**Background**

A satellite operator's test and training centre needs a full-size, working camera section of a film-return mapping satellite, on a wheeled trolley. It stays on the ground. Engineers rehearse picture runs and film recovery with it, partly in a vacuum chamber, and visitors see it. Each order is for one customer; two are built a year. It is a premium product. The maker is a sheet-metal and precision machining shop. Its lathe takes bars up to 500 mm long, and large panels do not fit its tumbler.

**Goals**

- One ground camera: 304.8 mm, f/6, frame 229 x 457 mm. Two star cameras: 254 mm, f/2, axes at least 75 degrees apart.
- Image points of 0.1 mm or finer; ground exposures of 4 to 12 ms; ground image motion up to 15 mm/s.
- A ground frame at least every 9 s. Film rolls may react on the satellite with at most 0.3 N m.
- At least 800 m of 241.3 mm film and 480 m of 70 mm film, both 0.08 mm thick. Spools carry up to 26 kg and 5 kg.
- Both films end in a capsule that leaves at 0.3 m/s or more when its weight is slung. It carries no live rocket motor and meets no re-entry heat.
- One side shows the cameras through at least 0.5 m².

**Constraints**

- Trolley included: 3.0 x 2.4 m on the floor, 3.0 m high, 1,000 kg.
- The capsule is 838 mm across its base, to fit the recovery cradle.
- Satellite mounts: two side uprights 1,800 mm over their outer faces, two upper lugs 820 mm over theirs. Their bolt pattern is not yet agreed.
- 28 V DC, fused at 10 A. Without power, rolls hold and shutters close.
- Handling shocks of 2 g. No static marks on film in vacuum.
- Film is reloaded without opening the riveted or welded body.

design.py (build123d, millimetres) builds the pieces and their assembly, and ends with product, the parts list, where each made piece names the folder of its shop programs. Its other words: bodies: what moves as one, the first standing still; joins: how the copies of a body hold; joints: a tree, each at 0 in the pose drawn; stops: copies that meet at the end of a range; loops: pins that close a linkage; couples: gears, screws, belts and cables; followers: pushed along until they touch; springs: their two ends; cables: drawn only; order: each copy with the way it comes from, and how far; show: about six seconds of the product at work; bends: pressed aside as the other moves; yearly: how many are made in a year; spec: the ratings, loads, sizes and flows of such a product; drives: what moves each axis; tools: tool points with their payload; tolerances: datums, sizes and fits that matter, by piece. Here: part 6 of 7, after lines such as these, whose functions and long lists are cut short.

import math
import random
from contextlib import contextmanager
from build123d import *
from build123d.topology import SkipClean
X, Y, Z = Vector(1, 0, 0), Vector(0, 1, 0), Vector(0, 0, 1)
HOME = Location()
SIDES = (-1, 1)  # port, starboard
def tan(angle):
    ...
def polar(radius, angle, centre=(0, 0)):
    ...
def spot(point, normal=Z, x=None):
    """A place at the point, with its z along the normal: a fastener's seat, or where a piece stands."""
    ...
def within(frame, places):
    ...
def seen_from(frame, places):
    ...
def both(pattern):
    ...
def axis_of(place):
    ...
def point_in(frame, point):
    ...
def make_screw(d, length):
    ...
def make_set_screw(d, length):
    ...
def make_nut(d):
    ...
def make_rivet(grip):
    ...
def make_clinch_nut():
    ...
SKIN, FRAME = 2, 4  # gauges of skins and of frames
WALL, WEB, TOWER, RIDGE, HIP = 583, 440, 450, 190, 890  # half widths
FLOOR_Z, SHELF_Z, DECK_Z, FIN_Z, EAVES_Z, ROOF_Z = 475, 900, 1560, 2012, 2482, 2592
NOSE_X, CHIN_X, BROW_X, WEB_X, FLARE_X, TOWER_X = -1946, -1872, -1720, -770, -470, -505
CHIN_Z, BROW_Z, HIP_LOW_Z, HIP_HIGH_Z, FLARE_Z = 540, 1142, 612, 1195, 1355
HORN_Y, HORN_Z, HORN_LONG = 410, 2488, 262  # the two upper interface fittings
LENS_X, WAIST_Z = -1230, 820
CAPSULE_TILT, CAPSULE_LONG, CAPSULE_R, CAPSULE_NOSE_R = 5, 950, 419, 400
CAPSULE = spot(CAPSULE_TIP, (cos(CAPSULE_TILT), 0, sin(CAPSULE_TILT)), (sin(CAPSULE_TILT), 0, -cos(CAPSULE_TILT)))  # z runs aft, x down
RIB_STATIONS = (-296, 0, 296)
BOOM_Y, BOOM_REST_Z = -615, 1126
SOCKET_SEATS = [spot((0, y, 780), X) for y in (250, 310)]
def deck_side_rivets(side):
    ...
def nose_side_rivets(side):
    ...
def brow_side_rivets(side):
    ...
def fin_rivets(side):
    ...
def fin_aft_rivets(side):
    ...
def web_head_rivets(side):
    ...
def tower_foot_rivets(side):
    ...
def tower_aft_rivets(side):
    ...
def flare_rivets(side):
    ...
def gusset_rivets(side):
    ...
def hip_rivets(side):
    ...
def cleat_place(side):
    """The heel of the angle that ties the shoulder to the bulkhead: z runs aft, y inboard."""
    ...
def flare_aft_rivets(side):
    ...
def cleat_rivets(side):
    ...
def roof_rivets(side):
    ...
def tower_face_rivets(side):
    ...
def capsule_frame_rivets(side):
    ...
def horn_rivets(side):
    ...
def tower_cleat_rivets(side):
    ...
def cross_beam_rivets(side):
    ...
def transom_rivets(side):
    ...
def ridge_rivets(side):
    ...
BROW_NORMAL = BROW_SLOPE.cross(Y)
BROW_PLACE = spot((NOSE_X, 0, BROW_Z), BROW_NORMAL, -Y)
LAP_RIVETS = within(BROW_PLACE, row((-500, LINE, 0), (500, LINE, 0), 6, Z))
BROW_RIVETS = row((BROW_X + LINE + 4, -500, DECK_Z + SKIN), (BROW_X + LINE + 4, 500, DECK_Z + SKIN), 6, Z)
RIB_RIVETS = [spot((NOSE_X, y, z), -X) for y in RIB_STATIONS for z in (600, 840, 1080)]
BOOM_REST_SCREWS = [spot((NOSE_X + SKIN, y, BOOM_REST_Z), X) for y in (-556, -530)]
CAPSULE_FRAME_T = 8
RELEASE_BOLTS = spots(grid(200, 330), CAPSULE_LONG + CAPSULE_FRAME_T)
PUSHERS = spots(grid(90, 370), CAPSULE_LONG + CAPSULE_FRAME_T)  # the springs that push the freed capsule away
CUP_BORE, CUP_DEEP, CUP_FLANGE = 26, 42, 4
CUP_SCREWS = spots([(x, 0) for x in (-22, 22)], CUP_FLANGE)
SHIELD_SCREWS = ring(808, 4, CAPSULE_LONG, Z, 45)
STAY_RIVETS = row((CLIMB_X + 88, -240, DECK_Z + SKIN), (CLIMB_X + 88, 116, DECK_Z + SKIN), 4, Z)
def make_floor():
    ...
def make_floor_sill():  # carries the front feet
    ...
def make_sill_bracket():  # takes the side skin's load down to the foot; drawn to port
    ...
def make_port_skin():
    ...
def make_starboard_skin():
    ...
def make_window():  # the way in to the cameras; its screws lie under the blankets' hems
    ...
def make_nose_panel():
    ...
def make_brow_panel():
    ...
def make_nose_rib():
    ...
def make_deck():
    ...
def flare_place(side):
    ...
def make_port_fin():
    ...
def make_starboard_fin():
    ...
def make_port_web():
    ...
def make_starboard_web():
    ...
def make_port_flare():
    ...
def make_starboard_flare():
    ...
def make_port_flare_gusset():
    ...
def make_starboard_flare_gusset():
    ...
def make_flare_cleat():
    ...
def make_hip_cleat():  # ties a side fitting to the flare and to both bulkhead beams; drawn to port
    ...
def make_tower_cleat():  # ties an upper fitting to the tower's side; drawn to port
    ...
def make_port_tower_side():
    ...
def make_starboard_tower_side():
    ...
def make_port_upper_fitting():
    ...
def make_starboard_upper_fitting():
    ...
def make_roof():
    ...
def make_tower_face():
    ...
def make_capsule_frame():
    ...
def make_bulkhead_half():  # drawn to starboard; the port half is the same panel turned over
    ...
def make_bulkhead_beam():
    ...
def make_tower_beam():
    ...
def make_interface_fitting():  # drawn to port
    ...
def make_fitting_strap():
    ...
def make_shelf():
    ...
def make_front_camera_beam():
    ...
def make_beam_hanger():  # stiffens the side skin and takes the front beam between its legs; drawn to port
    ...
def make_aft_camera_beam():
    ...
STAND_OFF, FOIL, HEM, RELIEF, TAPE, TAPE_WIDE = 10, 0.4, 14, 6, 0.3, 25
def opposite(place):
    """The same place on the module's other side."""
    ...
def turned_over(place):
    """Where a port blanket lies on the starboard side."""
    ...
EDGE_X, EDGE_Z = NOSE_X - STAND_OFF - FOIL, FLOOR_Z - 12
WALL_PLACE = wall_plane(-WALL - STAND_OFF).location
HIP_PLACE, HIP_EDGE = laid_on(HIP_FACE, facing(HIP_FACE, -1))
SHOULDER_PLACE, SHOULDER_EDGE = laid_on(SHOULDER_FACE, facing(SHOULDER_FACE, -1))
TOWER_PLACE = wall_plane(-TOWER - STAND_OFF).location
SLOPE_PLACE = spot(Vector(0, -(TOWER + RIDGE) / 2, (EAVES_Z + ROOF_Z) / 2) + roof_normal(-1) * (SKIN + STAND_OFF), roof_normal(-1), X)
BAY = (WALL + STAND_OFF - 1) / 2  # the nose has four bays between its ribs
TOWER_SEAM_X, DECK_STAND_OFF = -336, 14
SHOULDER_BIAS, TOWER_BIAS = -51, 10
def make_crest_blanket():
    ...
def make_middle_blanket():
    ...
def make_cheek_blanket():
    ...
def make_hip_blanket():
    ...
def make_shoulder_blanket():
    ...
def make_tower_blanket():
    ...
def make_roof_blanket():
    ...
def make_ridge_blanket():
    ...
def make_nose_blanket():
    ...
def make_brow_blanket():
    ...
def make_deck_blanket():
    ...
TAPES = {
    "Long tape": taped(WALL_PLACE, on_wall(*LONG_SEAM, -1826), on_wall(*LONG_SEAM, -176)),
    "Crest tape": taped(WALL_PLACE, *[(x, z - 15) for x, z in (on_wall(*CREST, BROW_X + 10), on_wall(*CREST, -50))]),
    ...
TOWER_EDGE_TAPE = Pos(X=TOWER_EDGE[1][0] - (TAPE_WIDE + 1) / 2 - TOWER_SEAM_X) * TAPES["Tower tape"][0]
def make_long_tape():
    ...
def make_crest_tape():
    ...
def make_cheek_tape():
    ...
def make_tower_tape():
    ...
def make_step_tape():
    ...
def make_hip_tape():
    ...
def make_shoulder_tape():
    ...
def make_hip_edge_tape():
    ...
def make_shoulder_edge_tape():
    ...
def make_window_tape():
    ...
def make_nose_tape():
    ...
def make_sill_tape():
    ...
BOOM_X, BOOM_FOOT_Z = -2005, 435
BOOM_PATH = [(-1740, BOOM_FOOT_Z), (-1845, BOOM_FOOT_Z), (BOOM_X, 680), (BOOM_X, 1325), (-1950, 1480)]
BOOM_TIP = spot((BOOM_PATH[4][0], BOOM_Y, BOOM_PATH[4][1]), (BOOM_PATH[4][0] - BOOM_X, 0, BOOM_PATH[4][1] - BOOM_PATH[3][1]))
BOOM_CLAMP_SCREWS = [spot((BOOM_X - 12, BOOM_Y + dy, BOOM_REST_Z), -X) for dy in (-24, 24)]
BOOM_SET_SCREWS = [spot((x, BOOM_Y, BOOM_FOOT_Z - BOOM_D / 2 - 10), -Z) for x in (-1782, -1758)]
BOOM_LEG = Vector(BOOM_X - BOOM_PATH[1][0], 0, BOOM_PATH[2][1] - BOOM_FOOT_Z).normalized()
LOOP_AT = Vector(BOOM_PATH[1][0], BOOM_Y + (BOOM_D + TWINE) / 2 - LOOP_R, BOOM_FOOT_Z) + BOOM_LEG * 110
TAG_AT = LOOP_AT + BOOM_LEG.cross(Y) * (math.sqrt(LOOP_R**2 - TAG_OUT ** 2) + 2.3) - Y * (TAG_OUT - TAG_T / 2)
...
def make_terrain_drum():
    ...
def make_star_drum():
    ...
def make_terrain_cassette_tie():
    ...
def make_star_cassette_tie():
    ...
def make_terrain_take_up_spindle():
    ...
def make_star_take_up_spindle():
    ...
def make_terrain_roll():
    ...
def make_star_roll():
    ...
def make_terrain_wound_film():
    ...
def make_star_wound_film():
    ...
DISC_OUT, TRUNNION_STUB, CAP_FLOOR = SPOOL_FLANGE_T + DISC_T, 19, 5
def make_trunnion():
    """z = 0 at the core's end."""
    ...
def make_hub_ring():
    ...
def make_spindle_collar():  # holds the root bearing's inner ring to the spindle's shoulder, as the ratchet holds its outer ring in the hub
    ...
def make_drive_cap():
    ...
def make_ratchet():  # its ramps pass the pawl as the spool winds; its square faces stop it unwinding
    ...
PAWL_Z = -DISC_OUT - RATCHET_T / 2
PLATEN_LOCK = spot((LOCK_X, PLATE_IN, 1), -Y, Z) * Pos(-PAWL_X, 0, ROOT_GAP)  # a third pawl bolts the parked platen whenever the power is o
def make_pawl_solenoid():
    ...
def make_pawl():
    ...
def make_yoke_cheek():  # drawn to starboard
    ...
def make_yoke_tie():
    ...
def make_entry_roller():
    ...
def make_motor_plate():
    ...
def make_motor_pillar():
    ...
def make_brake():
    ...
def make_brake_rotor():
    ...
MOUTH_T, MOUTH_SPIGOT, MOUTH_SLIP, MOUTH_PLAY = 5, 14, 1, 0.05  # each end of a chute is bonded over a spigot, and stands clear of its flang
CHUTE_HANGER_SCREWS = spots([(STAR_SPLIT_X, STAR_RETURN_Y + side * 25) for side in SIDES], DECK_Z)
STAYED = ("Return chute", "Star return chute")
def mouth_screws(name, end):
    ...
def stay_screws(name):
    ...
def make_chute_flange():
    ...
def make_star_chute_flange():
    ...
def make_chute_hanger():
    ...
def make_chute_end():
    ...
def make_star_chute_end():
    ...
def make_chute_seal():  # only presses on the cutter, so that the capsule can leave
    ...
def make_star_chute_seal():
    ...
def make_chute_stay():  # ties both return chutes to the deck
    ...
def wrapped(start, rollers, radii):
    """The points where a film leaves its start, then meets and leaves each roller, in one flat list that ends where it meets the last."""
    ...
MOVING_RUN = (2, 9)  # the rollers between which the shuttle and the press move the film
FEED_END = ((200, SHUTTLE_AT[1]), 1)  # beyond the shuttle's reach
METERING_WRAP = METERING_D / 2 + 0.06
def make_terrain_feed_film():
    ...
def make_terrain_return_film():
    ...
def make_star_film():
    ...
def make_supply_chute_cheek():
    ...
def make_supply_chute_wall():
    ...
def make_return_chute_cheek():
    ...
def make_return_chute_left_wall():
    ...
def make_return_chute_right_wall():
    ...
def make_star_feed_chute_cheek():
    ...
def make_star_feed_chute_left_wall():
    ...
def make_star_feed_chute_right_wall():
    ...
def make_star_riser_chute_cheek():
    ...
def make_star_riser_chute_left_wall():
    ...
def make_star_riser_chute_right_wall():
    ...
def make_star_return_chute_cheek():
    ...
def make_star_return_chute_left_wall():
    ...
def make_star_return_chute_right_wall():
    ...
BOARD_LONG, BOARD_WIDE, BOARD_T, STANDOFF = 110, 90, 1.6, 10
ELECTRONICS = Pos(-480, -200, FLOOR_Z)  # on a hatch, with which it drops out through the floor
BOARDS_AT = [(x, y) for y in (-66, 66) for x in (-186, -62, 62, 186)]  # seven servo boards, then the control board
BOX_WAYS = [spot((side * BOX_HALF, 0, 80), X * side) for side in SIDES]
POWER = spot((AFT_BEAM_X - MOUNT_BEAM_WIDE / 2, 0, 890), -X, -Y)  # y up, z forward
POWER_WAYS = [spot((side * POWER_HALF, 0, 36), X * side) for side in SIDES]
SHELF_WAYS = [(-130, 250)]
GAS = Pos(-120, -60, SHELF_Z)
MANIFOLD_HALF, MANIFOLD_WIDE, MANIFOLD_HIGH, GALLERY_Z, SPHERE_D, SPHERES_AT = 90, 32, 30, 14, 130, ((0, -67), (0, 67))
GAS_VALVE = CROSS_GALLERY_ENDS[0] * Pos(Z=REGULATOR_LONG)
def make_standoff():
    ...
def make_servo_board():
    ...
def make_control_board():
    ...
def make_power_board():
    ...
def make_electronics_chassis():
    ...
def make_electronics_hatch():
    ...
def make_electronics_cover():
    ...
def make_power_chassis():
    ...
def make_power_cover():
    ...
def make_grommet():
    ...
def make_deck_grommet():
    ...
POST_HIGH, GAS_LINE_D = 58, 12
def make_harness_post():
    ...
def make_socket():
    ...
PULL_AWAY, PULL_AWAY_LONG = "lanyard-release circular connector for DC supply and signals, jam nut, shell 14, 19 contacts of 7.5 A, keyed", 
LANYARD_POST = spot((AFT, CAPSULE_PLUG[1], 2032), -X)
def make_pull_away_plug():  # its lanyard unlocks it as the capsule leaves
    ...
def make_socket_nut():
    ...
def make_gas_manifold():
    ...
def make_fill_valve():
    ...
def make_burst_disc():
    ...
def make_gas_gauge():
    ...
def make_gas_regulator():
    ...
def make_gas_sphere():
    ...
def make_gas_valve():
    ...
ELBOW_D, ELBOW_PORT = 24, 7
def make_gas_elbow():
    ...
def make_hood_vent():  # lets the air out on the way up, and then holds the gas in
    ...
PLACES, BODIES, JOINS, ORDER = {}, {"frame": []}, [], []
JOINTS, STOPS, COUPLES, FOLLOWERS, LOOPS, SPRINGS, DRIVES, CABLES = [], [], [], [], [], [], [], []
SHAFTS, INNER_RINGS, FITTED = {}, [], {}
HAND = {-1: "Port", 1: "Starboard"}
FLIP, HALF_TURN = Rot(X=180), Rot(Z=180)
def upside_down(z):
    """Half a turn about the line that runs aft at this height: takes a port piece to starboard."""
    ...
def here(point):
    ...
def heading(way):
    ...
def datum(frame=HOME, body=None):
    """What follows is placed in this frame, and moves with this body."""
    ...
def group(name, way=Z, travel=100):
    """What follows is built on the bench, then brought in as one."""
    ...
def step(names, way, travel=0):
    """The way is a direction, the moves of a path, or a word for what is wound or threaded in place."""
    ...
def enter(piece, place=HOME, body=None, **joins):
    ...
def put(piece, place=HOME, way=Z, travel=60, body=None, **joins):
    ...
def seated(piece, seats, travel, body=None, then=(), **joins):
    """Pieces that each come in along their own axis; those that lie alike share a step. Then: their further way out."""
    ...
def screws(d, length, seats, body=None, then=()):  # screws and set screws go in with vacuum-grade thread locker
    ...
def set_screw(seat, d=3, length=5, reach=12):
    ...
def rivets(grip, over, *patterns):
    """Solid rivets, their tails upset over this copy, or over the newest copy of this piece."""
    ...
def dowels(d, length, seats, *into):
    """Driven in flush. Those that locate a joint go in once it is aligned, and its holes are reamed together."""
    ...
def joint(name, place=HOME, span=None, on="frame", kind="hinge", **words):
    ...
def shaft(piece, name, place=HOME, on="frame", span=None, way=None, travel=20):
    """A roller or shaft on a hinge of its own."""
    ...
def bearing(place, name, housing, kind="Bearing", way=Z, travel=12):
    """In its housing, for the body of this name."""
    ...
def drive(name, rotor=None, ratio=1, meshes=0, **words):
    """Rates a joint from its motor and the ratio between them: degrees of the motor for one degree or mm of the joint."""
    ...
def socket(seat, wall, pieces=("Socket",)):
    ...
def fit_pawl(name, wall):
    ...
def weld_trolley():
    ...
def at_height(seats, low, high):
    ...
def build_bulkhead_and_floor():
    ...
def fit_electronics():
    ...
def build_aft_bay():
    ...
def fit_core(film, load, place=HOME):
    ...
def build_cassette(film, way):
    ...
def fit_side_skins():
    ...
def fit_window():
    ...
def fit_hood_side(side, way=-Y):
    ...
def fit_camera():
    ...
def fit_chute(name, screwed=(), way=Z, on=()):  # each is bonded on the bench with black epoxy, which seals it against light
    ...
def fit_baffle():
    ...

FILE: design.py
def close_housing():
    with group("deck", Z, 600):
        put("Deck")
        for side in SIDES:
            put(f"{HAND[side]} fin")
            rivets(2 * SKIN, f"{HAND[side]} fin", fin_rivets(side))
        put("Deck bearer", way=-Z)
        rivets(SKIN + FRAME, "Deck bearer", bearer_rivets("Deck"))
        build_cassette("Star", -Z)
        screws(6, 16, STAR_CASSETTE_SCREWS)
    rivets(2 * SKIN, "Deck", both(deck_side_rivets), at_height(both(transom_rivets), SHELF_Z, FIN_Z))
    screws(4, 12, CHUTE_HANGER_SCREWS + mouth_screws("Star feed chute", 0))
    put("Chute stay", way=X + Z)
    rivets(2 * SKIN, "Deck", STAY_RIVETS)
    screws(4, 8, [seat for name in STAYED for seat in stay_screws(name)])
    seated("Harness post", [LANYARD_POST], 10, glue="Bulkhead half-1")
    for side in SIDES:
        rivets(2 * SKIN, f"{HAND[side]} fin", fin_aft_rivets(side))
    for side in SIDES:
        with group(f"{HAND[side].lower()} flare", Y * side - X, 60):
            put(f"{HAND[side]} flare", flare_place(side))
            put(f"{HAND[side]} flare gusset", way=-Y * side)
            put("Flare cleat", cleat_place(side), -Y * side)
            rivets(2 * SKIN, f"{HAND[side]} flare gusset", gusset_rivets(side))
            rivets(2 * SKIN, "Flare cleat", cleat_rivets(side))
        rivets(2 * SKIN, f"{HAND[side]} skin", flare_rivets(side))
        rivets(2 * SKIN, "Flare cleat", flare_aft_rivets(side))
        rivets(2 * SKIN, f"Hip cleat-{1 + (side > 0)}", hip_rivets(side))
        put("Tower cleat", HOME if side < 0 else upside_down(HORN_Z - HORN_LONG / 2), -X)
        put(f"{HAND[side]} upper fitting", way=X)
        rivets(SKIN + 2 * FRAME, f"{HAND[side]} upper fitting", horn_rivets(side))
    put("Tower beam", way=X)
    rivets(SKIN + FRAME, "Tower beam", at_height(both(cross_beam_rivets), DECK_Z, ROOF_Z))


def fit_hub(hub, kind, z, way, spindle, travel):
    """With its bearing, which goes in from this side of it."""
    with group(f"{spindle.lower()} {hub.lower()}", -way, travel):
        copy = put(hub)
        step([enter(f"{kind} outer", Pos(Z=z), press=copy), enter(f"{kind} inner", Pos(Z=z), "frame", press=spindle)], way, 20)


def build_take_up(film):
    name, length = f"{film.lower()} take-up", FILMS[film][0]
    with datum(TAKE_UPS[film]):
        cheek = put("Yoke cheek", TAKE_UPS[film].inverse() * Pos(Y=(film == "Star") * -(YOKE_SPAN + CHEEK_T)))
        fit_pawl(f"{name} pawl", CHEEK_T)
        with group(f"{name} spool", Z, 40):
            spindle = put(f"{film} take-up spindle")
            FITTED[name] = [enter("Winder", Pos(Z=length - 3)), enter("Winder shaft", Pos(Z=length - 3), name)]
            step(FITTED[name], -Z, length + 50)
            screws(3, 8, within(Pos(Z=length + 1), MOTOR_SEATS))
            with datum(FLIP, name):
                put("Ratchet", Pos(Z=DISC_OUT), -Z, length + 40)
                fit_hub("Hub ring", "Root bearing", -COLLAR_Z, Z, spindle, length + 40)
            dowels(3, 10, COLLAR_DOWELS, put("Spindle collar", travel=length + 20), spindle)
            with datum(body=name):
                put(f"{film} flange", FLIP, travel=length + 30)
                fit_core(film, "wound film", Pos(Z=length / 2))
                screws(5, 20, within(FLIP, spool_seats(DISC_OUT + RATCHET_T)))
            with datum(Pos(Z=length), name):
                put(f"{film} flange")
                fit_hub("Drive cap", "Cap bearing", SPOOL_FLANGE_T - SPIGOT, -Z, spindle, 40)
                screws(5, 20, spool_seats(DISC_OUT))
                set_screw(set_screw_seat(DISC_OUT + 4.5))
        screws(5, 16, SPINDLE_SEATS)
        joint(name)
        drive(name)
    return cheek


def build_capsule():
    with group("terrain take-up"):
        cheeks = [build_take_up("Terrain")]
    rollers = [(f"entry roller {k}", at) for k, at in enumerate(ENTRY_ROLLERS, 1)]
    for name, at in rollers:
        bearing(across(at, YOKE_SIDES[1] + CHEEK_T, 1), name, cheeks[0])
        shaft("Entry roller", name, across(at, YOKE_MID))
    for at in YOKE_TIES:
        put("Yoke tie", across(at, YOKE_SIDES[1]), -Y)
    with group("star take-up", -Y, 150):
        cheeks.append(build_take_up("Star"))
    for name, at in rollers:
        bearing(across(at, YOKE_SIDES[0] - CHEEK_T), name, cheeks[1])
    screws(5, 20, [across(at, y + side * CHEEK_T, side) for at in YOKE_TIES for side, y in zip(SIDES, YOKE_SIDES)])
    base = put("Capsule base")
    screws(5, 16, CHEEK_SCREWS)
    socket(Pos(*CAPSULE_PLUG, CAPSULE_LONG), BASE_T, ("Pull-away socket", "Pull-away plug"))
    with datum(CONE_PLACE), group("thrust cone", -Z):
        put("Thrust cone")
        put("Dummy motor", travel=270)
        screws(4, 10, seen_from(CONE_PLACE, RETRO_SCREWS))
    screws(4, 8, CONE_SCREWS)
    put("Film cutter")
    screws(5, 35, CUTTER_SCREWS)
    put("Parachute pack", Pos(Z=CAPSULE_LONG), glue=base)


def fit_tower():
    with group("tower", [-X * 300, Z * 600]):
        put("Capsule frame", CAPSULE)
        for side in SIDES:
            put(f"{HAND[side]} tower side", way=Y * side)
            rivets(SKIN + CAPSULE_FRAME_T, "Capsule frame", capsule_frame_rivets(side))
        with datum(CAPSULE):
            with group("capsule", -Z, 400):
                build_capsule()
            seated("Separation bolt", RELEASE_BOLTS, 20)
            for place in PUSHERS:
                with datum(place):
                    spring = put("Push-off spring", Pos(Z=-CAPSULE_FRAME_T))
                    SPRINGS.append({"copy": spring, "from": ["frame", here((0, 0, -CAPSULE_FRAME_T))], "to": ["frame", here((0, 0, CUP_DEEP))]})
                    put("Spring cup")
                    screws(4, 10, CUP_SCREWS)
        put("Roof")
        put("Tower face", way=-axis_of(CAPSULE), travel=CAPSULE_LONG)
        for side in SIDES:
            rivets(2 * SKIN, f"{HAND[side]} tower side", roof_rivets(side), tower_face_rivets(side))
    for side in SIDES:
        rivets(3 * SKIN, f"{HAND[side]} web", tower_foot_rivets(side))
        rivets(2 * SKIN, f"{HAND[side]} web", web_head_rivets(side))
        rivets(2 * SKIN, f"{HAND[side]} tower side", tower_aft_rivets(side))
        rivets(SKIN + FRAME, f"Tower cleat-{1 + (side > 0)}", tower_cleat_rivets(side))
    rivets(2 * SKIN, "Roof", both(ridge_rivets))

def thread_and_close():
    # Each chute is built with a leader in it, which draws the film through. A new load is spliced to the old tail, and wound back onto its supply.
    for film in ("Terrain feed film", "Terrain return film", "Star film"):
        put(film, way="threaded")
    with datum(PLATEN):
        fit_hood_side(-1, [-Y * 310, X * 250, -Z * 300, -Y * 200])  # through the window
    with datum(BENCH):
        put("Star cover", way=-X, travel=120)
        screws(3, 8, both(cover_screws))
    with datum(CAPSULE):
        put("Bucket", way=-Z, travel=CAPSULE_LONG)
        screws(4, 8, BUCKET_SCREWS)
        with group("heat shield", -Z, CAPSULE_LONG):
            shield = put("Heat shield")
            put("Shield ring", glue=shield)
            for k, z in reversed(list(enumerate(SEAM_STATIONS))):
                put(f"Shield seam {'ABCDEF'[k]}", way=-Z, travel=z + 20, glue=shield)
    screws(5, 20, within(CAPSULE, SHIELD_SCREWS), then=[X * 220, -Z * 155])


def fit_nose():
    with group("nose", -X):
        put("Nose panel")
        for y in RIB_STATIONS:
            put("Nose rib", Pos(Y=y), X)
            rivets(2 * SKIN, "Nose rib", [seat for seat in RIB_RIVETS if abs(seat.position.Y - y) < 1])
        put("Boom rest", way=-X)
        screws(5, 12, BOOM_REST_SCREWS)
        put("Brow panel", BROW_PLACE, BROW_NORMAL)
        rivets(2 * SKIN, "Nose panel", LAP_RIVETS)
    for over, seats in (("Nose panel", both(nose_side_rivets)), ("Brow panel", both(brow_side_rivets)), ("Deck", BROW_RIVETS)):
        rivets(2 * SKIN, over, seats)


def lay(piece, place, *on, out=1):
    return put(piece, place, axis_of(place) * out, 30, glue=list(on))


def dress():
    on_deck = Pos(Z=DECK_Z + DECK_STAND_OFF)
    for side in SIDES:
        skin, flare, tower = [f"{HAND[side]} {panel}-1" for panel in ("skin", "flare", "tower side")]
        over = lambda piece, place, *on: lay(f"{piece} blanket", place if side < 0 else turned_over(place), *on, out=-side)
        crest, middle, cheek = [over(piece, WALL_PLACE, skin) for piece in ("Crest", "Middle", "Cheek")]
        hip = over("Hip", HIP_PLACE, flare)
        shoulder = over("Shoulder", SHOULDER_PLACE * Rot(Z=-SHOULDER_BIAS), flare)
        tower = over("Tower", TOWER_PLACE * Rot(Z=-TOWER_BIAS), tower)
        lay("Roof blanket", SLOPE_PLACE if side < 0 else opposite(SLOPE_PLACE), "Roof-1")
        lay("Deck blanket", on_deck if side > 0 else turned_over(on_deck), "Deck-1", out=side)
        tapes = [(name, place) for name, (place, _) in TAPES.items()] + [("Tower tape", TOWER_EDGE_TAPE)]
        for (name, place), on in zip(tapes, ([crest, middle], [crest], [cheek], [tower], [middle], [hip], [shoulder], [hip], [shoulder], [tower])):
            lay(name, place if side < 0 else opposite(place), *on)
        lay("Window tape", WALL_PLACE * Pos(Z=FOIL) if side < 0 else turned_over(WALL_PLACE) * Pos(Z=-TAPE), middle, cheek, out=-side)
    lay("Ridge blanket", Pos(Z=ROOF_Z + SKIN + STAND_OFF), "Roof-1")
    nose = lay("Nose blanket", spot((NOSE_X - STAND_OFF, 0, 0), -X, -Y), "Nose panel-1")
    lay("Brow blanket", BROW_PLACE * Pos(Z=STAND_OFF), "Brow panel-1")
    for k in range(3):
        lay("Nose tape", spot((EDGE_X, (k - 1) * BAY, CHIN_Z - 10), -X, Z), nose)
    lay("Sill tape", spot((EDGE_X, WALL, BOOM_REST_Z), -X, -Y), nose)


def fit_boom():
    boom = put("Boom", Pos(Y=BOOM_Y), -X)
    put("Boom clamp", way=-X)
    screws(5, 25, BOOM_CLAMP_SCREWS)
    for seat in BOOM_SET_SCREWS:
        set_screw(seat, 6, 10)
    put("Boom cap", BOOM_TIP, axis_of(BOOM_TIP), 30, press=boom)
    put("Boom plug", spot((BOOM_PATH[0][0], BOOM_Y, BOOM_FOOT_Z), X), X, 40, press=boom)
    tag = put("Tag", spot(TAG_AT, -Y), -Y)
    put("Tag string", spot(LOOP_AT, BOOM_LEG), "tied", tie=[boom, tag])


weld_trolley()
build_bulkhead_and_floor()
build_aft_bay()
fit_side_skins()
fit_camera()
fit_baffle()
fit_chute("Supply chute", (0, 1))
fit_chute("Return chute", (0,))
fit_chute("Star feed chute", (1,))
fit_chute("Star riser chute", (0,), [-Y * 40, Z * 200])
fit_chute("Star return chute", way=[X * (MOUTH_SPIGOT + 2), Z * 200], on=["Chute hanger-1"])
close_housing()
fit_tower()
JOINS += [[inner, SHAFTS[name], "press"] for inner, name, _ in INNER_RINGS]
for _joint in JOINTS:
    _joint["at"] = next((at for _, name, at in INNER_RINGS if name == _joint["name"]), _joint["at"])
thread_and_close()
fit_nose()
fit_electronics()
fit_window()
dress()
fit_boom()


# ================================================================ HARNESS
LEAD_D, LEAD_PITCH, LOOM_SIDE = 3, 3.2, 6
BOARD_TOP = STANDOFF + SKIN + BOARD_T
PLUGS_AT = [(x, 36) for x in (-33, -11, 11, 33)]  # a servo board's four outputs
SENSOR_PLUGS_AT = [(x, 36) for x in (-39, -26, -13, 0, 13, 26, 39)]  # the control board's inputs and lamps
BUS_AT = [(-46, 0), (46, 0)]  # supply and serial bus, in and out
OUTPUTS = [point_in(ELECTRONICS * Pos(*at), (*plug, BOARD_TOP)) for at in BOARDS_AT[:-1] for plug in PLUGS_AT]
INPUTS = [point_in(ELECTRONICS * Pos(*BOARDS_AT[-1]), (*plug, BOARD_TOP)) for plug in SENSOR_PLUGS_AT]
BOX_FRONT, BOX_AFT = [(ELECTRONICS * way).position for way in BOX_WAYS]
RISER_X, RISER_Y = LENS_X + CAMERA_WAY[0], CAMERA_WAY[1]
TO_RISER = [BOX_FRONT - X * 50, (RISER_X, RISER_Y, BOX_FRONT.Z)]
TO_TRANSPORT = [*TO_RISER, point_in(PLATEN, (*CAMERA_WAY, -48))]
TO_NOSE = [BOX_FRONT - X * 50, (-880, -300, 545), (-1560, -300, 545)]
TO_SHELF = [BOX_AFT + X * 88, (*SHELF_WAYS[0], BOX_AFT.Z), (*SHELF_WAYS[0], 1000)]
TO_CAPSULE = [*TO_SHELF, (*SHELF_WAYS[0], 1400), (-205, 170, 1500), (-205, 170, 1900), point_in(CAPSULE, (*CAPSULE_PLUG, CAPSULE_LONG + 190))]
LOOMS = {}
VALVE_X = point_in(GAS * GAS_VALVE, (0, 0, 25)).X


def cable(d, points, finish="black rubber", end="frame"):
    """Straight runs, with bends of just over three diameters."""
    points = [Vector(p) for p in points]
    ways = [(b - a).normalized() for a, b in zip(points, points[1:])]
    stations = [(points[0], ways[0])]
    for corner, a, b in zip(points[1:], ways, ways[1:]):
        back = 3.1 * d * tan(a.get_angle(b) / 2)
        stations += [(corner - a * back, a), (corner + b * back, b)] if back > 0.2 else []
    CABLES.append({"d": d, "finish": finish, "through": [["frame", here(p), heading(way)] for p, way in stations] + [[end, here(points[-1]), heading(ways[-1])]]})


def lead(trunk, *points, plugs=OUTPUTS, d=LEAD_D, end="frame"):
    """From the next free plug, through a grommet and along a trunk in a lane of its own, then to its load."""
    forward = trunk[0].X < BOX_FRONT.X
    i, j = divmod(LOOMS.setdefault(forward, 0), LOOM_SIDE)
    LOOMS[forward] += 1
    lane = Vector(*[LEAD_PITCH * (k % LOOM_SIDE - (LOOM_SIDE - 1) / 2) for k in (i + j, i + 2, j)])
    plug, way = plugs.pop(0), (BOX_FRONT + X * 10 if forward else BOX_AFT - X * 10) + lane
    cable(d, [plug, (plug.X, plug.Y, way.Z), (plug.X + math.copysign(0.01, way.X - plug.X), way.Y, way.Z), *[Vector(p) + lane for p in trunk], *points], end=end)


def via(frame, *points):
    return [point_in(frame, p) for p in points]


def back_of(copy, *distances):
    """Points on a motor's axis, so far behind it."""
    kind, number = copy.split("-")
    return via(PLACES[kind][int(number) - 1], *[(0, 0, -sum(MOTORS[kind][1:3]) - d) for d in distances])


def rear(name, stand_off=30):
    return back_of(FITTED[name][0], stand_off, 0)


def wire_supply():
    board = lambda at, plug, z=0: point_in(ELECTRONICS * Pos(*at), (*plug, BOARD_TOP + z))
    way = POWER_WAYS[0].position.Z + 4
    inlet, outlet = [via(POWER, (x, 0, BOARD_TOP), (x, 0, way), (math.copysign(y, x), 0, way)) for x, y in ((BUS_AT[0][0], 250), (BUS_AT[1][0], 225))]
    start = SOCKET_SEATS[0].position - X * 16
    cable(6, [start, (inlet[2].X, start.Y, start.Z), *inlet[::-1]])
    first = board(BOARDS_AT[0], BUS_AT[0])
    cable(6, [*outlet, (outlet[2].X, BOX_FRONT.Y - 11, BOX_FRONT.Z + 60), (outlet[2].X, BOX_FRONT.Y - 11, BOX_FRONT.Z), (first.X, BOX_FRONT.Y - 11, BOX_FRONT.Z), (first.X, first.Y, BOX_FRONT.Z), first])
    for a, b in zip(BOARDS_AT, BOARDS_AT[1:]):
        cable(5, [board(a, BUS_AT[1]), board(a, BUS_AT[1], 26), board(b, BUS_AT[0], 26), board(b, BUS_AT[0])], "red rubber")
    start, last = opposite(SOCKET_SEATS[0]).position - X * 16, board(BOARDS_AT[-1], BUS_AT[1])
    cable(5, [start, start - X * 70, (-86, BOX_AFT.Y + 12, BOX_AFT.Z), (last.X, BOX_AFT.Y + 12, BOX_AFT.Z), (last.X, last.Y, BOX_AFT.Z), last], "grey rubber")
    inlet = point_in(PLATEN * across(GAS_INLET, -HOOD_HALF), (ELBOW_D / 2, 0, ELBOW_PORT))
    y = SKIN - WEB + POST_HIGH + GAS_LINE_D / 2
    cable(GAS_LINE_D, [*via(GAS * GAS_VALVE, (12, 0, 25), (96, 0, 25)), (VALVE_X, y, 1010), (VALVE_X, y, inlet.Z), (-760, y, inlet.Z), (-860, inlet.Y, inlet.Z), inlet], "copper")


def wire_camera():
    for side in SIDES:
        lead(TO_RISER[:1], (-792, side * DOOR_Y * 0.6, 545), *rear(f"{HAND[side].lower()} door"))
    riser = lambda z: [*TO_RISER, (RISER_X, RISER_Y, z)]
    lead(riser(640), *via(LENS, *[(x, 0, -CELL_TOP - HOOD_LONG / 2) for x in (230, CELL_D / 2 + 1)]))  # hood heater
    lead(riser(700), *via(LENS, (260, SHUTTER_MOTOR_AT[1], -100), (SHUTTER_MOTOR_AT[0] + MOTOR_D / 2 - 0.5, SHUTTER_MOTOR_AT[1], -100)))
    lead(riser(858), *via(LENS, (290, 100, 43), (190, 180, 43), (15, 180, 43), (*polar(MOTOR_D / 2, 45, CAPPING_AT), 43)))
    lead(riser(858), *via(LENS, (290, 60, 41), (130, 130, 41)), *via(LENS * SHUTTER_READER, (READER_X + 25, 0, 7)), plugs=INPUTS)
    for side in SIDES:
        lead(riser(858), *via(LENS, (290, side * 80, 42), (140, side * 150, 42), (140, side * 150, 100), (140, side * (OVEN_WIDE - OVEN_T - 0.4), 100)), plugs=OUTPUTS if side > 0 else OUTPUTS[:1])
    lead(riser(1000), *via(PLATEN, (300, -204, -110), (150, -204, -60), (150, -204, 47), (150, -HOOD_HALF - 0.4, 47)))  # hood heater pad
    lead(TO_TRANSPORT, *via(PLATEN, (308, 134.5, -48), (308, 134.5, 76)), *via(PLATEN * PLATEN_LOCK, (PAWL_X + 75, 0, PAWL_Z), (PAWL_X + 44, 0, PAWL_Z)))
    lead(TO_TRANSPORT, *via(PLATEN, (312, -20, -20), (312, -20, 17.5)), *rear("compensation motor")[1:])
    lead(TO_TRANSPORT, *via(PLATEN, (292, 90, -48), (292, 90, -14), (292, PLATE_IN - 10, -14)), plugs=INPUTS)
    for x, y in FIDUCIALS:
        aside = math.copysign(120, y)
        lead(TO_TRANSPORT, *via(PLATEN, (300, aside, -48), (x + 16, aside, -48), (x, y, -48), (x, y, -FRAME_T - 8)), plugs=INPUTS if y > 0 else INPUTS[:1], end="platen")  # two cores to each lamp
    lead(TO_TRANSPORT, *via(PLATEN, (300, 98, -48), (246, 98, -48), (246, 70, -48), (*DATA_BLOCK_AT, -48), (*DATA_BLOCK_AT, -FRAME_T - DATA_BLOCK_BACK)), plugs=INPUTS, end="platen")
    lead(TO_TRANSPORT, *via(PLATEN, (314, 135, -48), (314, 135, 80), (55, 135, 80)), *rear("press cam motor", 100))
    lead(TO_TRANSPORT, *via(PLATEN, (320, 135, -48), (320, 135, 211)), *rear("shuttle shaft motor", 166.5))
    lead(TO_TRANSPORT, *via(PLATEN, (326, 135, -48), (326, 135, 217), (-110, 135, 217), (-110, 0, 236)), *rear("transport motor"))


def wire_nose():
    across_nose = [*TO_NOSE, (-1560, 440, 545)]
    for k in (1, 2):
        lead(TO_NOSE, (-1560, -420, 600), *rear(f"port leaf {k}", 80))
        lead(across_nose, *rear(f"starboard leaf {k}", 80))
    lead([*TO_NOSE, (-1560, -90, 545)], *rear("star transport motor", 110))
    lead([*TO_NOSE, (-1560, 0, 545)], (-1790, 0, 545), (-1790, 0, 955), *rear("star cam", 40))
    lead(across_nose, (-1505, 562, 600), (-1505, 562, 1300), *rear("star supply motor", 25))
    lead(across_nose, (-1511, 562, 600), (-1511, 562, 1110), (-1511, 205, 1110), (-1511, 205, 1345), (-1511, STAR_SUPPLY_Y - 103, 1345))  # its brake
    lead(across_nose, (-1499, 545, 600), (-1499, 545, 850), *rear("safety shutter", 40))
    for side in SIDES:
        block = BENCH * star_lens(side) * STAR_DATA_BLOCK
        lead([*TO_NOSE, (-1560, side * 104, 545)], *via(block, (0, 0, -80), (0, 0, -DATA_BLOCK_BACK)), plugs=INPUTS if side > 0 else INPUTS[:1])
    lead(TO_RISER[:1], (-800, 270, 557), *via(SIGHT, (-175, -220, 430), (0, -220, 430), *[(0, SUN_SENSOR_Y + y, z) for y, z in ((14, 430), (14, 455), (6, 455))]), plugs=INPUTS, d=2)  # sun sensor


def wire_aft():
    lead(TO_SHELF, (-200, 330, 1082), *rear("terrain supply motor", 37))
    lead(TO_SHELF, (-215, 200, 1100), (-215, -230, 1100), (-460, -230, 1115), (-460, -189, 1115))  # its brake
    lead(TO_SHELF, (VALVE_X, 200, 960), (VALVE_X, 100, SHELF_Z + GALLERY_Z), *via(GAS * GAS_VALVE, (0, 12, 25)))
    inside = [(*CAPSULE_PLUG, CAPSULE_LONG - 16), (*CAPSULE_PLUG, 860)]
    for _ in range(4):
        lead(TO_CAPSULE, *via(CAPSULE, (*CAPSULE_PLUG, CAPSULE_LONG + 100), (*CAPSULE_PLUG, CAPSULE_LONG + PULL_AWAY_LONG)))
    cable(1.5, [point_in(CAPSULE, (CAPSULE_PLUG[0] + 13, CAPSULE_PLUG[1], CAPSULE_LONG + 30)), point_in(LANYARD_POST, (0, 0, POST_HIGH))], "steel")  # the plug's lanyard
    over = [(-150, 200, 720), (-150, -310, 720)]
    cable(LEAD_D, [*via(CAPSULE, *inside), *rear("terrain take-up", 220)])
    cable(LEAD_D, [*via(CAPSULE, *inside, *over), *rear("star take-up")])
    for y in (ROOTS["Terrain"] + 12, ROOTS["Star"] - 12):
        cable(LEAD_D, via(CAPSULE, *inside, (-140, 200, 710), (-140, y, 710), (0, y, 710), (0, y, TAKE_UP_Z + PAWL_X + 44)))


def wire_release():
    """Screened firing pairs, which stay apart from the module's own electronics."""
    start, back = SOCKET_SEATS[1].position - X * 16, CAPSULE_LONG + 175
    runs = [[(ENTRY_X, y, CAPSULE_LONG + CUTTER_T / 2) for y in (200, 158)]]
    for x, y, z in [tuple(seat.position) for seat in RELEASE_BOLTS]:
        runs.append([(abs(x), 180, back), *[(way, y, back) for way in sorted({abs(x), x}, reverse=True)], (x, y, z + RELEASE_LONG)])
    for k, run in enumerate(runs):
        x, y = SHELF_WAYS[0][0] + 2.2 * (k - 2), SHELF_WAYS[0][1] + 13
        cable(2, [start, (x, start.Y, start.Z), (x, y, start.Z + 60), (x, y, 1400), (x - 100, 184, 1500), (x - 100, 184, 1750), *via(CAPSULE, *run)], "yellow rubber")


def thread_shuttle():
    rollers = [FEED_END, *THREADING[MOVING_RUN[0] : MOVING_RUN[1] + 2]]
    touches = wrapped((Vector(FEED_END[0]), WRAP), rollers[1:], [WRAP] * (len(rollers) - 2) + [METERING_WRAP])
    for side in SIDES:
        through = [["frame", here(point_in(PLATEN, (touches[0].X, side * TERRAIN_FILM / 2, touches[0].Y))), heading(-X)]]
        for k, (at, turn) in enumerate(rollers[1:-1]):
            arrive, leave = [p - Vector(at) for p in touches[2 * k + 1 : 2 * k + 3]]
            sweep = (turn * math.degrees(math.atan2(arrive.cross(leave).Z, arrive.dot(leave)))) % 360
            for arm in [arrive.rotate(Axis.Z, turn * sweep * j / 3) for j in range(4)]:
                p, way = Vector(at) + arm, Z.cross(arm).normalized() * turn
                through.append(["shuttle" if at in SHUTTLE_ROLLERS else "frame", here(point_in(PLATEN, (p.X, side * TERRAIN_FILM / 2, p.Y))), heading((way.X, 0, way.Y))])
        CABLES.append({"d": FILM_T, "finish": "#6b4a2f plastic", "through": through})


for _run in (wire_supply, wire_camera, wire_nose, wire_aft, wire_release, thread_shuttle):
    _run()


def fed(length):
    """The turns that bring so much terrain film from the supply to the capsule."""
    return {name: -round(math.degrees(length / radius)) for name, radius in (("transport", METERING_WRAP), ("terrain supply", SUPPLY_ROLL_R), ("terrain take-up", WOUND_R))}


def leaves(angle):
    return {f"{hand} leaf {k}": angle for hand in ("port", "starboard") for k in (1, 2)}


def copies(piece, shape):
    return [place * shape for place in PLACES[piece]]


if __name__ == "__main__":
    assembly = Compound(children=[
        *copies("Clinch nut", make_clinch_nut()),  # Clinch nut
        *copies("Floor", make_floor()),  # Floor
        *copies("Floor sill", make_floor_sill()),  # Floor sill
        *copies("Sill bracket", make_sill_bracket()),  # Sill bracket
        *copies("Port skin", make_port_skin()),  # Port skin
        *copies("Starboard skin", make_starboard_skin()),  # Starboard skin
        *copies("Window", make_window()),  # Window
        *copies("Nose panel", make_nose_panel()),  # Nose panel
        *copies("Brow panel", make_brow_panel()),  # Brow panel
        *copies("Nose rib", make_nose_rib()),  # Nose rib
        *copies("Deck", make_deck()),  # Deck
        *copies("Port fin", make_port_fin()),  # Port fin
        *copies("Starboard fin", make_starboard_fin()),  # Starboard fin
        *copies("Port web", make_port_web()),  # Port web
        *copies("Starboard web", make_starboard_web()),  # Starboard web
        *copies("Port flare", make_port_flare()),  # Port flare
        *copies("Starboard flare", make_starboard_flare()),  # Starboard flare
        *copies("Port flare gusset", make_port_flare_gusset()),  # Port flare gusset
        *copies("Starboard flare gusset", make_starboard_flare_gusset()),  # Starboard flare gusset
        *copies("Flare cleat", make_flare_cleat()),  # Flare cleat
        *copies("Hip cleat", make_hip_cleat()),  # Hip cleat
        *copies("Tower cleat", make_tower_cleat()),  # Tower cleat
        *copies("Port tower side", make_port_tower_side()),  # Port tower side
        *copies("Starboard tower side", make_starboard_tower_side()),  # Starboard tower side
        *copies("Port upper fitting", make_port_upper_fitting()),  # Port upper fitting
        *copies("Starboard upper fitting", make_starboard_upper_fitting()),  # Starboard upper fitting
        *copies("Roof", make_roof()),  # Roof
        *copies("Tower face", make_tower_face()),  # Tower face
        *copies("Capsule frame", make_capsule_frame()),  # Capsule frame
        *copies("Bulkhead half", make_bulkhead_half()),  # Bulkhead half
        *copies("Bulkhead beam", make_bulkhead_beam()),  # Bulkhead beam
        *copies("Tower beam", make_tower_beam()),  # Tower beam
        *copies("Interface fitting", make_interface_fitting()),  # Interface fitting
        *copies("Fitting strap", make_fitting_strap()),  # Fitting strap
        *copies("Shelf", make_shelf()),  # Shelf
        *copies("Front camera beam", make_front_camera_beam()),  # Front camera beam
        *copies("Beam hanger", make_beam_hanger()),  # Beam hanger
        *copies("Aft camera beam", make_aft_camera_beam()),  # Aft camera beam
        *copies("Crest blanket", make_crest_blanket()),  # Crest blanket
        *copies("Middle blanket", make_middle_blanket()),  # Middle blanket
        *copies("Cheek blanket", make_cheek_blanket()),  # Cheek blanket
        *copies("Hip blanket", make_hip_blanket()),  # Hip blanket
        *copies("Shoulder blanket", make_shoulder_blanket()),  # Shoulder blanket
        *copies("Tower blanket", make_tower_blanket()),  # Tower blanket
        *copies("Roof blanket", make_roof_blanket()),  # Roof blanket
        *copies("Ridge blanket", make_ridge_blanket()),  # Ridge blanket
        *copies("Nose blanket", make_nose_blanket()),  # Nose blanket
        *copies("Brow blanket", make_brow_blanket()),  # Brow blanket
        *copies("Deck blanket", make_deck_blanket()),  # Deck blanket
        *copies("Long tape", make_long_tape()),  # Long tape
        *copies("Crest tape", make_crest_tape()),  # Crest tape
        *copies("Cheek tape", make_cheek_tape()),  # Cheek tape
        *copies("Tower tape", make_tower_tape()),  # Tower tape
        *copies("Step tape", make_step_tape()),  # Step tape
        *copies("Hip tape", make_hip_tape()),  # Hip tape
        *copies("Shoulder tape", make_shoulder_tape()),  # Shoulder tape
        *copies("Hip edge tape", make_hip_edge_tape()),  # Hip edge tape
        *copies("Shoulder edge tape", make_shoulder_edge_tape()),  # Shoulder edge tape
        *copies("Window tape", make_window_tape()),  # Window tape
        *copies("Nose tape", make_nose_tape()),  # Nose tape
        *copies("Sill tape", make_sill_tape()),  # Sill tape
        *copies("Boom", make_boom()),  # Boom
        *copies("Boom cap", make_boom_cap()),  # Boom cap
        *copies("Boom plug", make_boom_plug()),  # Boom plug
        *copies("Boom foot", make_boom_foot()),  # Boom foot
        *copies("Boom rest", make_boom_rest()),  # Boom rest
        *copies("Boom clamp", make_boom_clamp()),  # Boom clamp
        *copies("Tag", make_tag()),  # Tag
        *copies("Tag string", make_tag_string()),  # Tag string
        *copies("Trolley side", make_trolley_side()),  # Trolley side
        *copies("Trolley end", make_trolley_end()),  # Trolley end
        *copies("Trolley cross tube", make_trolley_cross_tube()),  # Trolley cross tube
        *copies("Foot pad", make_foot_pad()),  # Foot pad
        *copies("Corner gusset", make_corner_gusset()),  # Corner gusset
        *copies("Castor pad", make_castor_pad()),  # Castor pad
        *copies("Upright", make_upright()),  # Upright
        *copies("Upright gusset", make_upright_gusset()),  # Upright gusset
        *copies("Stand foot", make_stand_foot()),  # Stand foot
        *copies("Castor plate", make_castor_plate()),  # Castor plate
        *copies("Castor fork", make_castor_fork()),  # Castor fork
        *copies("Castor wheel", make_castor_wheel()),  # Castor wheel
        *copies("Heat shield", make_heat_shield()),  # Heat shield
        *copies("Shield seam A", make_shield_seam(0)),  # Shield seam A
        *copies("Shield seam B", make_shield_seam(1)),  # Shield seam B
        *copies("Shield seam C", make_shield_seam(2)),  # Shield seam C
        *copies("Shield seam D", make_shield_seam(3)),  # Shield seam D
        *copies("Shield seam E", make_shield_seam(4)),  # Shield seam E
        *copies("Shield seam F", make_shield_seam(5)),  # Shield seam F
        *copies("Capsule base", make_capsule_base()),  # Capsule base
        *copies("Shield ring", make_shield_ring()),  # Shield ring
        *copies("Bucket", make_bucket()),  # Bucket
        *copies("Thrust cone", make_thrust_cone()),  # Thrust cone
        *copies("Dummy motor", make_dummy_motor()),  # Dummy motor
        *copies("Parachute pack", make_parachute_pack()),  # Parachute pack
        *copies("Film cutter", make_film_cutter()),  # Film cutter
        *copies("Separation bolt", make_separation_bolt()),  # Separation bolt
        *copies("Push-off spring", make_push_off_spring()),  # Push-off spring
        *copies("Spring cup", make_spring_cup()),  # Spring cup
        *copies("Servo", make_motor("Servo")),  # Servo
        *copies("Servo shaft", make_motor_shaft()),  # Servo shaft
        *copies("Winder", make_motor("Winder")),  # Winder
        *copies("Winder shaft", make_motor_shaft()),  # Winder shaft
        *copies("Compensation motor", make_motor("Compensation motor")),  # Compensation motor
        *copies("Compensation motor shaft", make_motor_shaft()),  # Compensation motor shaft
        *copies("Shutter motor", make_motor("Shutter motor")),  # Shutter motor
        *copies("Shutter motor shaft", make_motor_shaft()),  # Shutter motor shaft
        *copies("Rotary actuator", make_motor("Rotary actuator")),  # Rotary actuator
        *copies("Rotary actuator shaft", make_motor_shaft()),  # Rotary actuator shaft
        *copies("Torquer", make_motor("Torquer")),  # Torquer
        *copies("Torquer shaft", make_motor_shaft()),  # Torquer shaft
        *copies("Bearing outer", make_bearing_outer()),  # Bearing outer
        *copies("Bearing inner", make_bearing_inner()),  # Bearing inner
        *copies("Trunnion bearing outer", make_ring("Trunnion bearing", False)),  # Trunnion bearing outer
        *copies("Trunnion bearing inner", make_ring("Trunnion bearing", True)),  # Trunnion bearing inner
        *copies("Root bearing outer", make_ring("Root bearing", False)),  # Root bearing outer
        *copies("Root bearing inner", make_ring("Root bearing", True)),  # Root bearing inner
        *copies("Cap bearing outer", make_ring("Cap bearing", False)),  # Cap bearing outer
        *copies("Cap bearing inner", make_ring("Cap bearing", True)),  # Cap bearing inner
        *copies("Pinion", make_pinion()),  # Pinion
        *copies("Slow pinion", make_slow_pinion()),  # Slow pinion
        *copies("Gear", make_gear()),  # Gear
        *copies("Spool gear", make_spool_gear()),  # Spool gear
        *copies("Wheel", make_wheel()),  # Wheel
        *copies("Feed gear", make_feed_gear()),  # Feed gear
        *copies("Slip hub", make_slip_hub()),  # Slip hub
        *copies("Slip hub nut", make_slip_hub_nut()),  # Slip hub nut
        *copies("Eccentric", make_eccentric()),  # Eccentric
        *copies("Blade hub", make_blade_hub()),  # Blade hub
        *copies("Encoder ring", make_encoder_ring()),  # Encoder ring
        *copies("Encoder reader", make_encoder_reader()),  # Encoder reader
        *copies("Shuttle rail", make_rail("Shuttle rail")),  # Shuttle rail
        *copies("Shuttle rail carriage", make_carriage()),  # Shuttle rail carriage
        *copies("Press rail", make_rail("Press rail")),  # Press rail
        *copies("Press rail carriage", make_carriage()),  # Press rail carriage
        *copies("Terrain crown", make_element("Terrain crown")),  # Terrain crown
        *copies("Terrain flint", make_element("Terrain flint")),  # Terrain flint
        *copies("Terrain meniscus", make_element("Terrain meniscus")),  # Terrain meniscus
        *copies("Terrain front element", make_element("Terrain front element")),  # Terrain front element
        *copies("Terrain rear crown", make_element("Terrain rear crown")),  # Terrain rear crown
        *copies("Terrain rear flint", make_element("Terrain rear flint")),  # Terrain rear flint
        *copies("Terrain rear meniscus", make_element("Terrain rear meniscus")),  # Terrain rear meniscus
        *copies("Terrain rear element", make_element("Terrain rear element")),  # Terrain rear element
        *copies("Orange filter", make_element("Orange filter")),  # Orange filter
        *copies("Graded filter", make_element("Graded filter")),  # Graded filter
        *copies("Star rear element", make_element("Star rear element")),  # Star rear element
        *copies("Star middle element", make_element("Star middle element")),  # Star middle element
        *copies("Star flint", make_element("Star flint")),  # Star flint
        *copies("Star crown", make_element("Star crown")),  # Star crown
        *copies("Star front element", make_element("Star front element")),  # Star front element
        *copies("Front spacer A", make_lens_spacer("Front", 0)),  # Front spacer A
        *copies("Front spacer B", make_lens_spacer("Front", 1)),  # Front spacer B
        *copies("Rear spacer A", make_lens_spacer("Rear", 0)),  # Rear spacer A
        *copies("Rear spacer B", make_lens_spacer("Rear", 1)),  # Rear spacer B
        *copies("Star spacer A", make_lens_spacer("Star", 0)),  # Star spacer A
        *copies("Star spacer B", make_lens_spacer("Star", 1)),  # Star spacer B
        *copies("Star spacer C", make_lens_spacer("Star", 2)),  # Star spacer C
        *copies("Front potting", make_potting("Front")),  # Front potting
        *copies("Rear potting", make_potting("Rear")),  # Rear potting
        *copies("Star potting", make_potting("Star")),  # Star potting
        *copies("Shutter housing", make_shutter_housing()),  # Shutter housing
        *copies("Shutter lid", make_shutter_lid()),  # Shutter lid
        *copies("Lens cell", make_lens_cell()),  # Lens cell
        *copies("Rear lens cell", make_rear_lens_cell()),  # Rear lens cell
        *copies("Front retainer", make_front_retainer()),  # Front retainer
        *copies("Rear retainer", make_rear_retainer()),  # Rear retainer
        *copies("Focus shim", make_focus_shim()),  # Focus shim
        *copies("Lens hood", make_lens_hood()),  # Lens hood
        *copies("Filter gasket", make_filter_gasket()),  # Filter gasket
        *copies("Filter retainer", make_filter_retainer()),  # Filter retainer
        *copies("Hood heater", make_hood_heater()),  # Hood heater
        *copies("Lens head", make_lens_head()),  # Lens head
        *copies("Camera deck", make_camera_deck()),  # Camera deck
        *copies("Mount pad", make_mount_pad()),  # Mount pad
        *copies("Shutter spindle", make_shutter_spindle()),  # Shutter spindle
        *copies("Shutter disc", make_shutter_disc()),  # Shutter disc
        *copies("Capping blade", make_capping_blade()),  # Capping blade
        *copies("Oven half", make_oven_half()),  # Oven half
        *copies("Oven blanket", make_oven_blanket()),  # Oven blanket
        *copies("Oven heater", make_oven_heater()),  # Oven heater

        *copies("Housing tape", make_housing_tape()),  # Housing tape
        *copies("Case tape", make_case_tape()),  # Case tape
        *copies("Transport plate", make_transport_plate()),  # Transport plate
        *copies("Transport tie", make_transport_tie()),  # Transport tie
        *copies("Film roller", make_film_roller()),  # Film roller
        *copies("Short film roller", make_short_film_roller()),  # Short film roller
        *copies("Metering roller", make_metering_roller()),  # Metering roller
        *copies("Metering sleeve", make_metering_sleeve()),  # Metering sleeve
        *copies("Cross shaft", make_cross_shaft()),  # Cross shaft
        *copies("Shuttle cheek", make_shuttle_cheek()),  # Shuttle cheek
        *copies("Shuttle tie", make_shuttle_tie()),  # Shuttle tie
        *copies("Rack", make_rack()),  # Rack
        *copies("Platen frame", make_platen_frame()),  # Platen frame
        *copies("Grid plate", make_grid_plate()),  # Grid plate
        *copies("Grid potting", make_grid_potting()),  # Grid potting
        *copies("Fiducial lamp", make_fiducial_lamp()),  # Fiducial lamp
        *copies("Data block", make_data_block()),  # Data block
        *copies("Star data block", make_star_data_block()),  # Star data block
        *copies("Flexure", make_flexure()),  # Flexure
        *copies("Flexure clamp", make_flexure_clamp()),  # Flexure clamp
        *copies("Flexure block", make_flexure_block()),  # Flexure block
        *copies("Spring abutment", make_spring_abutment()),  # Spring abutment
        *copies("Platen spring", make_platen_spring()),  # Platen spring
        *copies("Press spring", make_press_spring()),  # Press spring
        *copies("Pressure plate", make_pressure_plate()),  # Pressure plate
        *copies("Press pad", make_press_pad()),  # Press pad
        *copies("Guide pin", make_guide_pin()),  # Guide pin
        *copies("Guide bush", make_guide_bush()),  # Guide bush
        *copies("Press bridge", make_press_bridge()),  # Press bridge
        *copies("Bridge pillar", make_bridge_pillar()),  # Bridge pillar
        *copies("Press yoke", make_press_yoke()),  # Press yoke
        *copies("Transport hood", make_transport_hood()),  # Transport hood
        *copies("Hood side", make_hood_side()),  # Hood side
        *copies("Hood gasket", make_hood_gasket()),  # Hood gasket
        *copies("Corner seal", make_corner_seal()),  # Corner seal
        *copies("Hood heater pad", make_hood_heater_pad()),  # Hood heater pad
        *copies("Hood stiffener", make_hood_stiffener()),  # Hood stiffener
        *copies("Star deck", make_star_deck()),  # Star deck
        *copies("Lower star deck", make_lower_star_deck()),  # Lower star deck
        *copies("Star gland", make_star_gland()),  # Star gland
        *copies("Apex post", make_apex_post()),  # Apex post
        *copies("Star mount", make_star_mount()),  # Star mount
        *copies("Lens board", make_lens_board()),  # Lens board
        *copies("Star platen", make_star_platen()),  # Star platen
        *copies("Star barrel", make_star_barrel()),  # Star barrel
        *copies("Star retainer", make_star_retainer()),  # Star retainer
        *copies("Star focus shim", make_star_focus_shim()),  # Star focus shim
        *copies("Shutter case", make_shutter_case()),  # Shutter case
        *copies("Star spindle", make_star_spindle()),  # Star spindle
        *copies("Star leaf", make_star_leaf()),  # Star leaf
        *copies("Bezel", make_bezel()),  # Bezel
        *copies("Bezel foil", make_bezel_foil()),  # Bezel foil
        *copies("Star roller", make_star_roller()),  # Star roller
        *copies("Star metering roller", make_star_metering_roller()),  # Star metering roller
        *copies("Star metering sleeve", make_star_metering_sleeve()),  # Star metering sleeve
        *copies("Star chute roller", make_star_chute_roller()),  # Star chute roller
        *copies("Turn bar", make_turn_bar()),  # Turn bar
        *copies("Turn bar foot", make_turn_bar_foot()),  # Turn bar foot
        *copies("Star press shoe", make_star_press_shoe()),  # Star press shoe
        *copies("Star press pad", make_star_press_pad()),  # Star press pad
        *copies("Star cover", make_star_cover()),  # Star cover
        *copies("Star port blind", make_star_port_blind()),  # Star port blind
        *copies("Star starboard blind", make_star_starboard_blind()),  # Star starboard blind
        *copies("Baffle throat", make_baffle_throat()),  # Baffle throat
        *copies("Baffle half", make_baffle_half()),  # Baffle half
        *copies("Baffle vane A", make_baffle_vane(0)),  # Baffle vane A
        *copies("Baffle vane B", make_baffle_vane(1)),  # Baffle vane B
        *copies("Baffle vane C", make_baffle_vane(2)),  # Baffle vane C
        *copies("Baffle panel", make_baffle_panel()),  # Baffle panel
        *copies("Safety blade", make_safety_blade()),  # Safety blade
        *copies("Sun sensor", make_sun_sensor()),  # Sun sensor
        *copies("Door frame", make_door_frame()),  # Door frame
        *copies("Door spindle", make_door_spindle()),  # Door spindle
        *copies("Door journal", make_door_journal()),  # Door journal
        *copies("Thermal door", make_thermal_door()),  # Thermal door
        *copies("Shelf bearer", make_shelf_bearer()),  # Shelf bearer
        *copies("Deck bearer", make_deck_bearer()),  # Deck bearer
        *copies("Terrain core", make_terrain_core()),  # Terrain core
        *copies("Terrain flange", make_terrain_flange()),  # Terrain flange
        *copies("Terrain end plate", make_terrain_end_plate()),  # Terrain end plate
        *copies("Terrain lid", make_terrain_lid()),  # Terrain lid
        *copies("Terrain exit roller", make_terrain_exit_roller()),  # Terrain exit roller
        *copies("Terrain drum", make_terrain_drum()),  # Terrain drum
        *copies("Terrain cassette tie", make_terrain_cassette_tie()),  # Terrain cassette tie
        *copies("Terrain take-up spindle", make_terrain_take_up_spindle()),  # Terrain take-up spindle
        *copies("Star core", make_star_core()),  # Star core
        *copies("Star flange", make_star_flange()),  # Star flange
        *copies("Star end plate", make_star_end_plate()),  # Star end plate
        *copies("Star lid", make_star_lid()),  # Star lid
        *copies("Star exit roller", make_star_exit_roller()),  # Star exit roller
        *copies("Star drum", make_star_drum()),  # Star drum
        *copies("Star cassette tie", make_star_cassette_tie()),  # Star cassette tie
        *copies("Star take-up spindle", make_star_take_up_spindle()),  # Star take-up spindle
        *copies("Terrain roll", make_terrain_roll()),  # Terrain roll
        *copies("Terrain wound film", make_terrain_wound_film()),  # Terrain wound film
        *copies("Terrain feed film", make_terrain_feed_film()),  # Terrain feed film
        *copies("Terrain return film", make_terrain_return_film()),  # Terrain return film
        *copies("Star roll", make_star_roll()),  # Star roll
        *copies("Star wound film", make_star_wound_film()),  # Star wound film
        *copies("Star film", make_star_film()),  # Star film
        *copies("Trunnion", make_trunnion()),  # Trunnion
        *copies("Hub ring", make_hub_ring()),  # Hub ring
        *copies("Spindle collar", make_spindle_collar()),  # Spindle collar
        *copies("Drive cap", make_drive_cap()),  # Drive cap
        *copies("Ratchet", make_ratchet()),  # Ratchet
        *copies("Pawl solenoid", make_pawl_solenoid()),  # Pawl solenoid
        *copies("Pawl", make_pawl()),  # Pawl
        *copies("Yoke cheek", make_yoke_cheek()),  # Yoke cheek
        *copies("Yoke tie", make_yoke_tie()),  # Yoke tie
        *copies("Entry roller", make_entry_roller()),  # Entry roller
        *copies("Motor plate", make_motor_plate()),  # Motor plate
        *copies("Motor pillar", make_motor_pillar()),  # Motor pillar
        *copies("Brake", make_brake()),  # Brake
        *copies("Brake rotor", make_brake_rotor()),  # Brake rotor
        *copies("Supply chute cheek", make_supply_chute_cheek()),  # Supply chute cheek
        *copies("Supply chute wall", make_supply_chute_wall()),  # Supply chute wall
        *copies("Return chute cheek", make_return_chute_cheek()),  # Return chute cheek
        *copies("Return chute left wall", make_return_chute_left_wall()),  # Return chute left wall
        *copies("Return chute right wall", make_return_chute_right_wall()),  # Return chute right wall
        *copies("Star feed chute cheek", make_star_feed_chute_cheek()),  # Star feed chute cheek
        *copies("Star feed chute left wall", make_star_feed_chute_left_wall()),  # Star feed chute left wall
        *copies("Star feed chute right wall", make_star_feed_chute_right_wall()),  # Star feed chute right wall
        *copies("Star riser chute cheek", make_star_riser_chute_cheek()),  # Star riser chute cheek
        *copies("Star riser chute left wall", make_star_riser_chute_left_wall()),  # Star riser chute left wall
        *copies("Star riser chute right wall", make_star_riser_chute_right_wall()),  # Star riser chute right wall
        *copies("Star return chute cheek", make_star_return_chute_cheek()),  # Star return chute cheek
        *copies("Star return chute left wall", make_star_return_chute_left_wall()),  # Star return chute left wall
        *copies("Star return chute right wall", make_star_return_chute_right_wall()),  # Star return chute right wall
        *copies("Chute flange", make_chute_flange()),  # Chute flange
        *copies("Star chute flange", make_star_chute_flange()),  # Star chute flange
        *copies("Chute hanger", make_chute_hanger()),  # Chute hanger
        *copies("Chute end", make_chute_end()),  # Chute end
        *copies("Star chute end", make_star_chute_end()),  # Star chute end
        *copies("Chute seal", make_chute_seal()),  # Chute seal
        *copies("Star chute seal", make_star_chute_seal()),  # Star chute seal
        *copies("Chute stay", make_chute_stay()),  # Chute stay
        *copies("Standoff", make_standoff()),  # Standoff
        *copies("Servo board", make_servo_board()),  # Servo board
        *copies("Control board", make_control_board()),  # Control board
        *copies("Power board", make_power_board()),  # Power board
        *copies("Electronics chassis", make_electronics_chassis()),  # Electronics chassis
        *copies("Electronics hatch", make_electronics_hatch()),  # Electronics hatch
        *copies("Electronics cover", make_electronics_cover()),  # Electronics cover
        *copies("Power chassis", make_power_chassis()),  # Power chassis
        *copies("Power cover", make_power_cover()),  # Power cover
        *copies("Grommet", make_grommet()),  # Grommet
        *copies("Deck grommet", make_deck_grommet()),  # Deck grommet
        *copies("Harness post", make_harness_post()),  # Harness post
        *copies("Socket", make_socket()),  # Socket
        *copies("Pull-away socket", make_socket()),  # Pull-away socket
        *copies("Pull-away plug", make_pull_away_plug()),  # Pull-away plug
        *copies("Socket nut", make_socket_nut()),  # Socket nut
        *copies("Gas manifold", make_gas_manifold()),  # Gas manifold
        *copies("Fill valve", make_fill_valve()),  # Fill valve
        *copies("Burst disc", make_burst_disc()),  # Burst disc
        *copies("Gas gauge", make_gas_gauge()),  # Gas gauge
        *copies("Gas regulator", make_gas_regulator()),  # Gas regulator
        *copies("Gas sphere", make_gas_sphere()),  # Gas sphere
        *copies("Gas valve", make_gas_valve()),  # Gas valve
        *copies("Gas elbow", make_gas_elbow()),  # Gas elbow
        *copies("Hood vent", make_hood_vent()),  # Hood vent
        *copies("Screw M10x16", make_screw(10, 16)),  # Screw M10x16
        *copies("Screw M8x16", make_screw(8, 16)),  # Screw M8x16
        *copies("Rivet 4x6", make_rivet(6)),  # Rivet 4x6
        *copies("Screw M10x30", make_screw(10, 30)),  # Screw M10x30
        *copies("Nut M10", make_nut(10)),  # Nut M10
        *copies("Screw M6x12", make_screw(6, 12)),  # Screw M6x12
        *copies("Rivet 4x4", make_rivet(4)),  # Rivet 4x4
        *copies("Nut M8", make_nut(8)),  # Nut M8
        *copies("Screw M3x8", make_screw(3, 8)),  # Screw M3x8
        *copies("Set screw M3x5", make_set_screw(3, 5)),  # Set screw M3x5
        *copies("Screw M5x12", make_screw(5, 12)),  # Screw M5x12
        *copies("Screw M5x20", make_screw(5, 20)),  # Screw M5x20
        *copies("Screw M5x25", make_screw(5, 25)),  # Screw M5x25
        *copies("Screw M4x45", make_screw(4, 45)),  # Screw M4x45
        *copies("Screw M3x12", make_screw(3, 12)),  # Screw M3x12
        *copies("Screw M5x40", make_screw(5, 40)),  # Screw M5x40
        *copies("Screw M6x16", make_screw(6, 16)),  # Screw M6x16
        *copies("Screw M3x6", make_screw(3, 6)),  # Screw M3x6
        *copies("Screw M4x8", make_screw(4, 8)),  # Screw M4x8
        *copies("Screw M4x16", make_screw(4, 16)),  # Screw M4x16
        *copies("Screw M6x20", make_screw(6, 20)),  # Screw M6x20
        *copies("Screw M3x5", make_screw(3, 5)),  # Screw M3x5
        *copies("Screw M3x16", make_screw(3, 16)),  # Screw M3x16
        *copies("Screw M4x25", make_screw(4, 25)),  # Screw M4x25
        *copies("Screw M6x25", make_screw(6, 25)),  # Screw M6x25
        *copies("Screw M4x50", make_screw(4, 50)),  # Screw M4x50
        *copies("Screw M4x20", make_screw(4, 20)),  # Screw M4x20
        *copies("Screw M3x10", make_screw(3, 10)),  # Screw M3x10
        *copies("Screw M4x12", make_screw(4, 12)),  # Screw M4x12
        *copies("Screw M4x10", make_screw(4, 10)),  # Screw M4x10
        *copies("Screw M10x40", make_screw(10, 40)),  # Screw M10x40
        *copies("Rivet 4x10", make_rivet(10)),  # Rivet 4x10
        *copies("Screw M3x14", make_screw(3, 14)),  # Screw M3x14
        *copies("Screw M5x16", make_screw(5, 16)),  # Screw M5x16
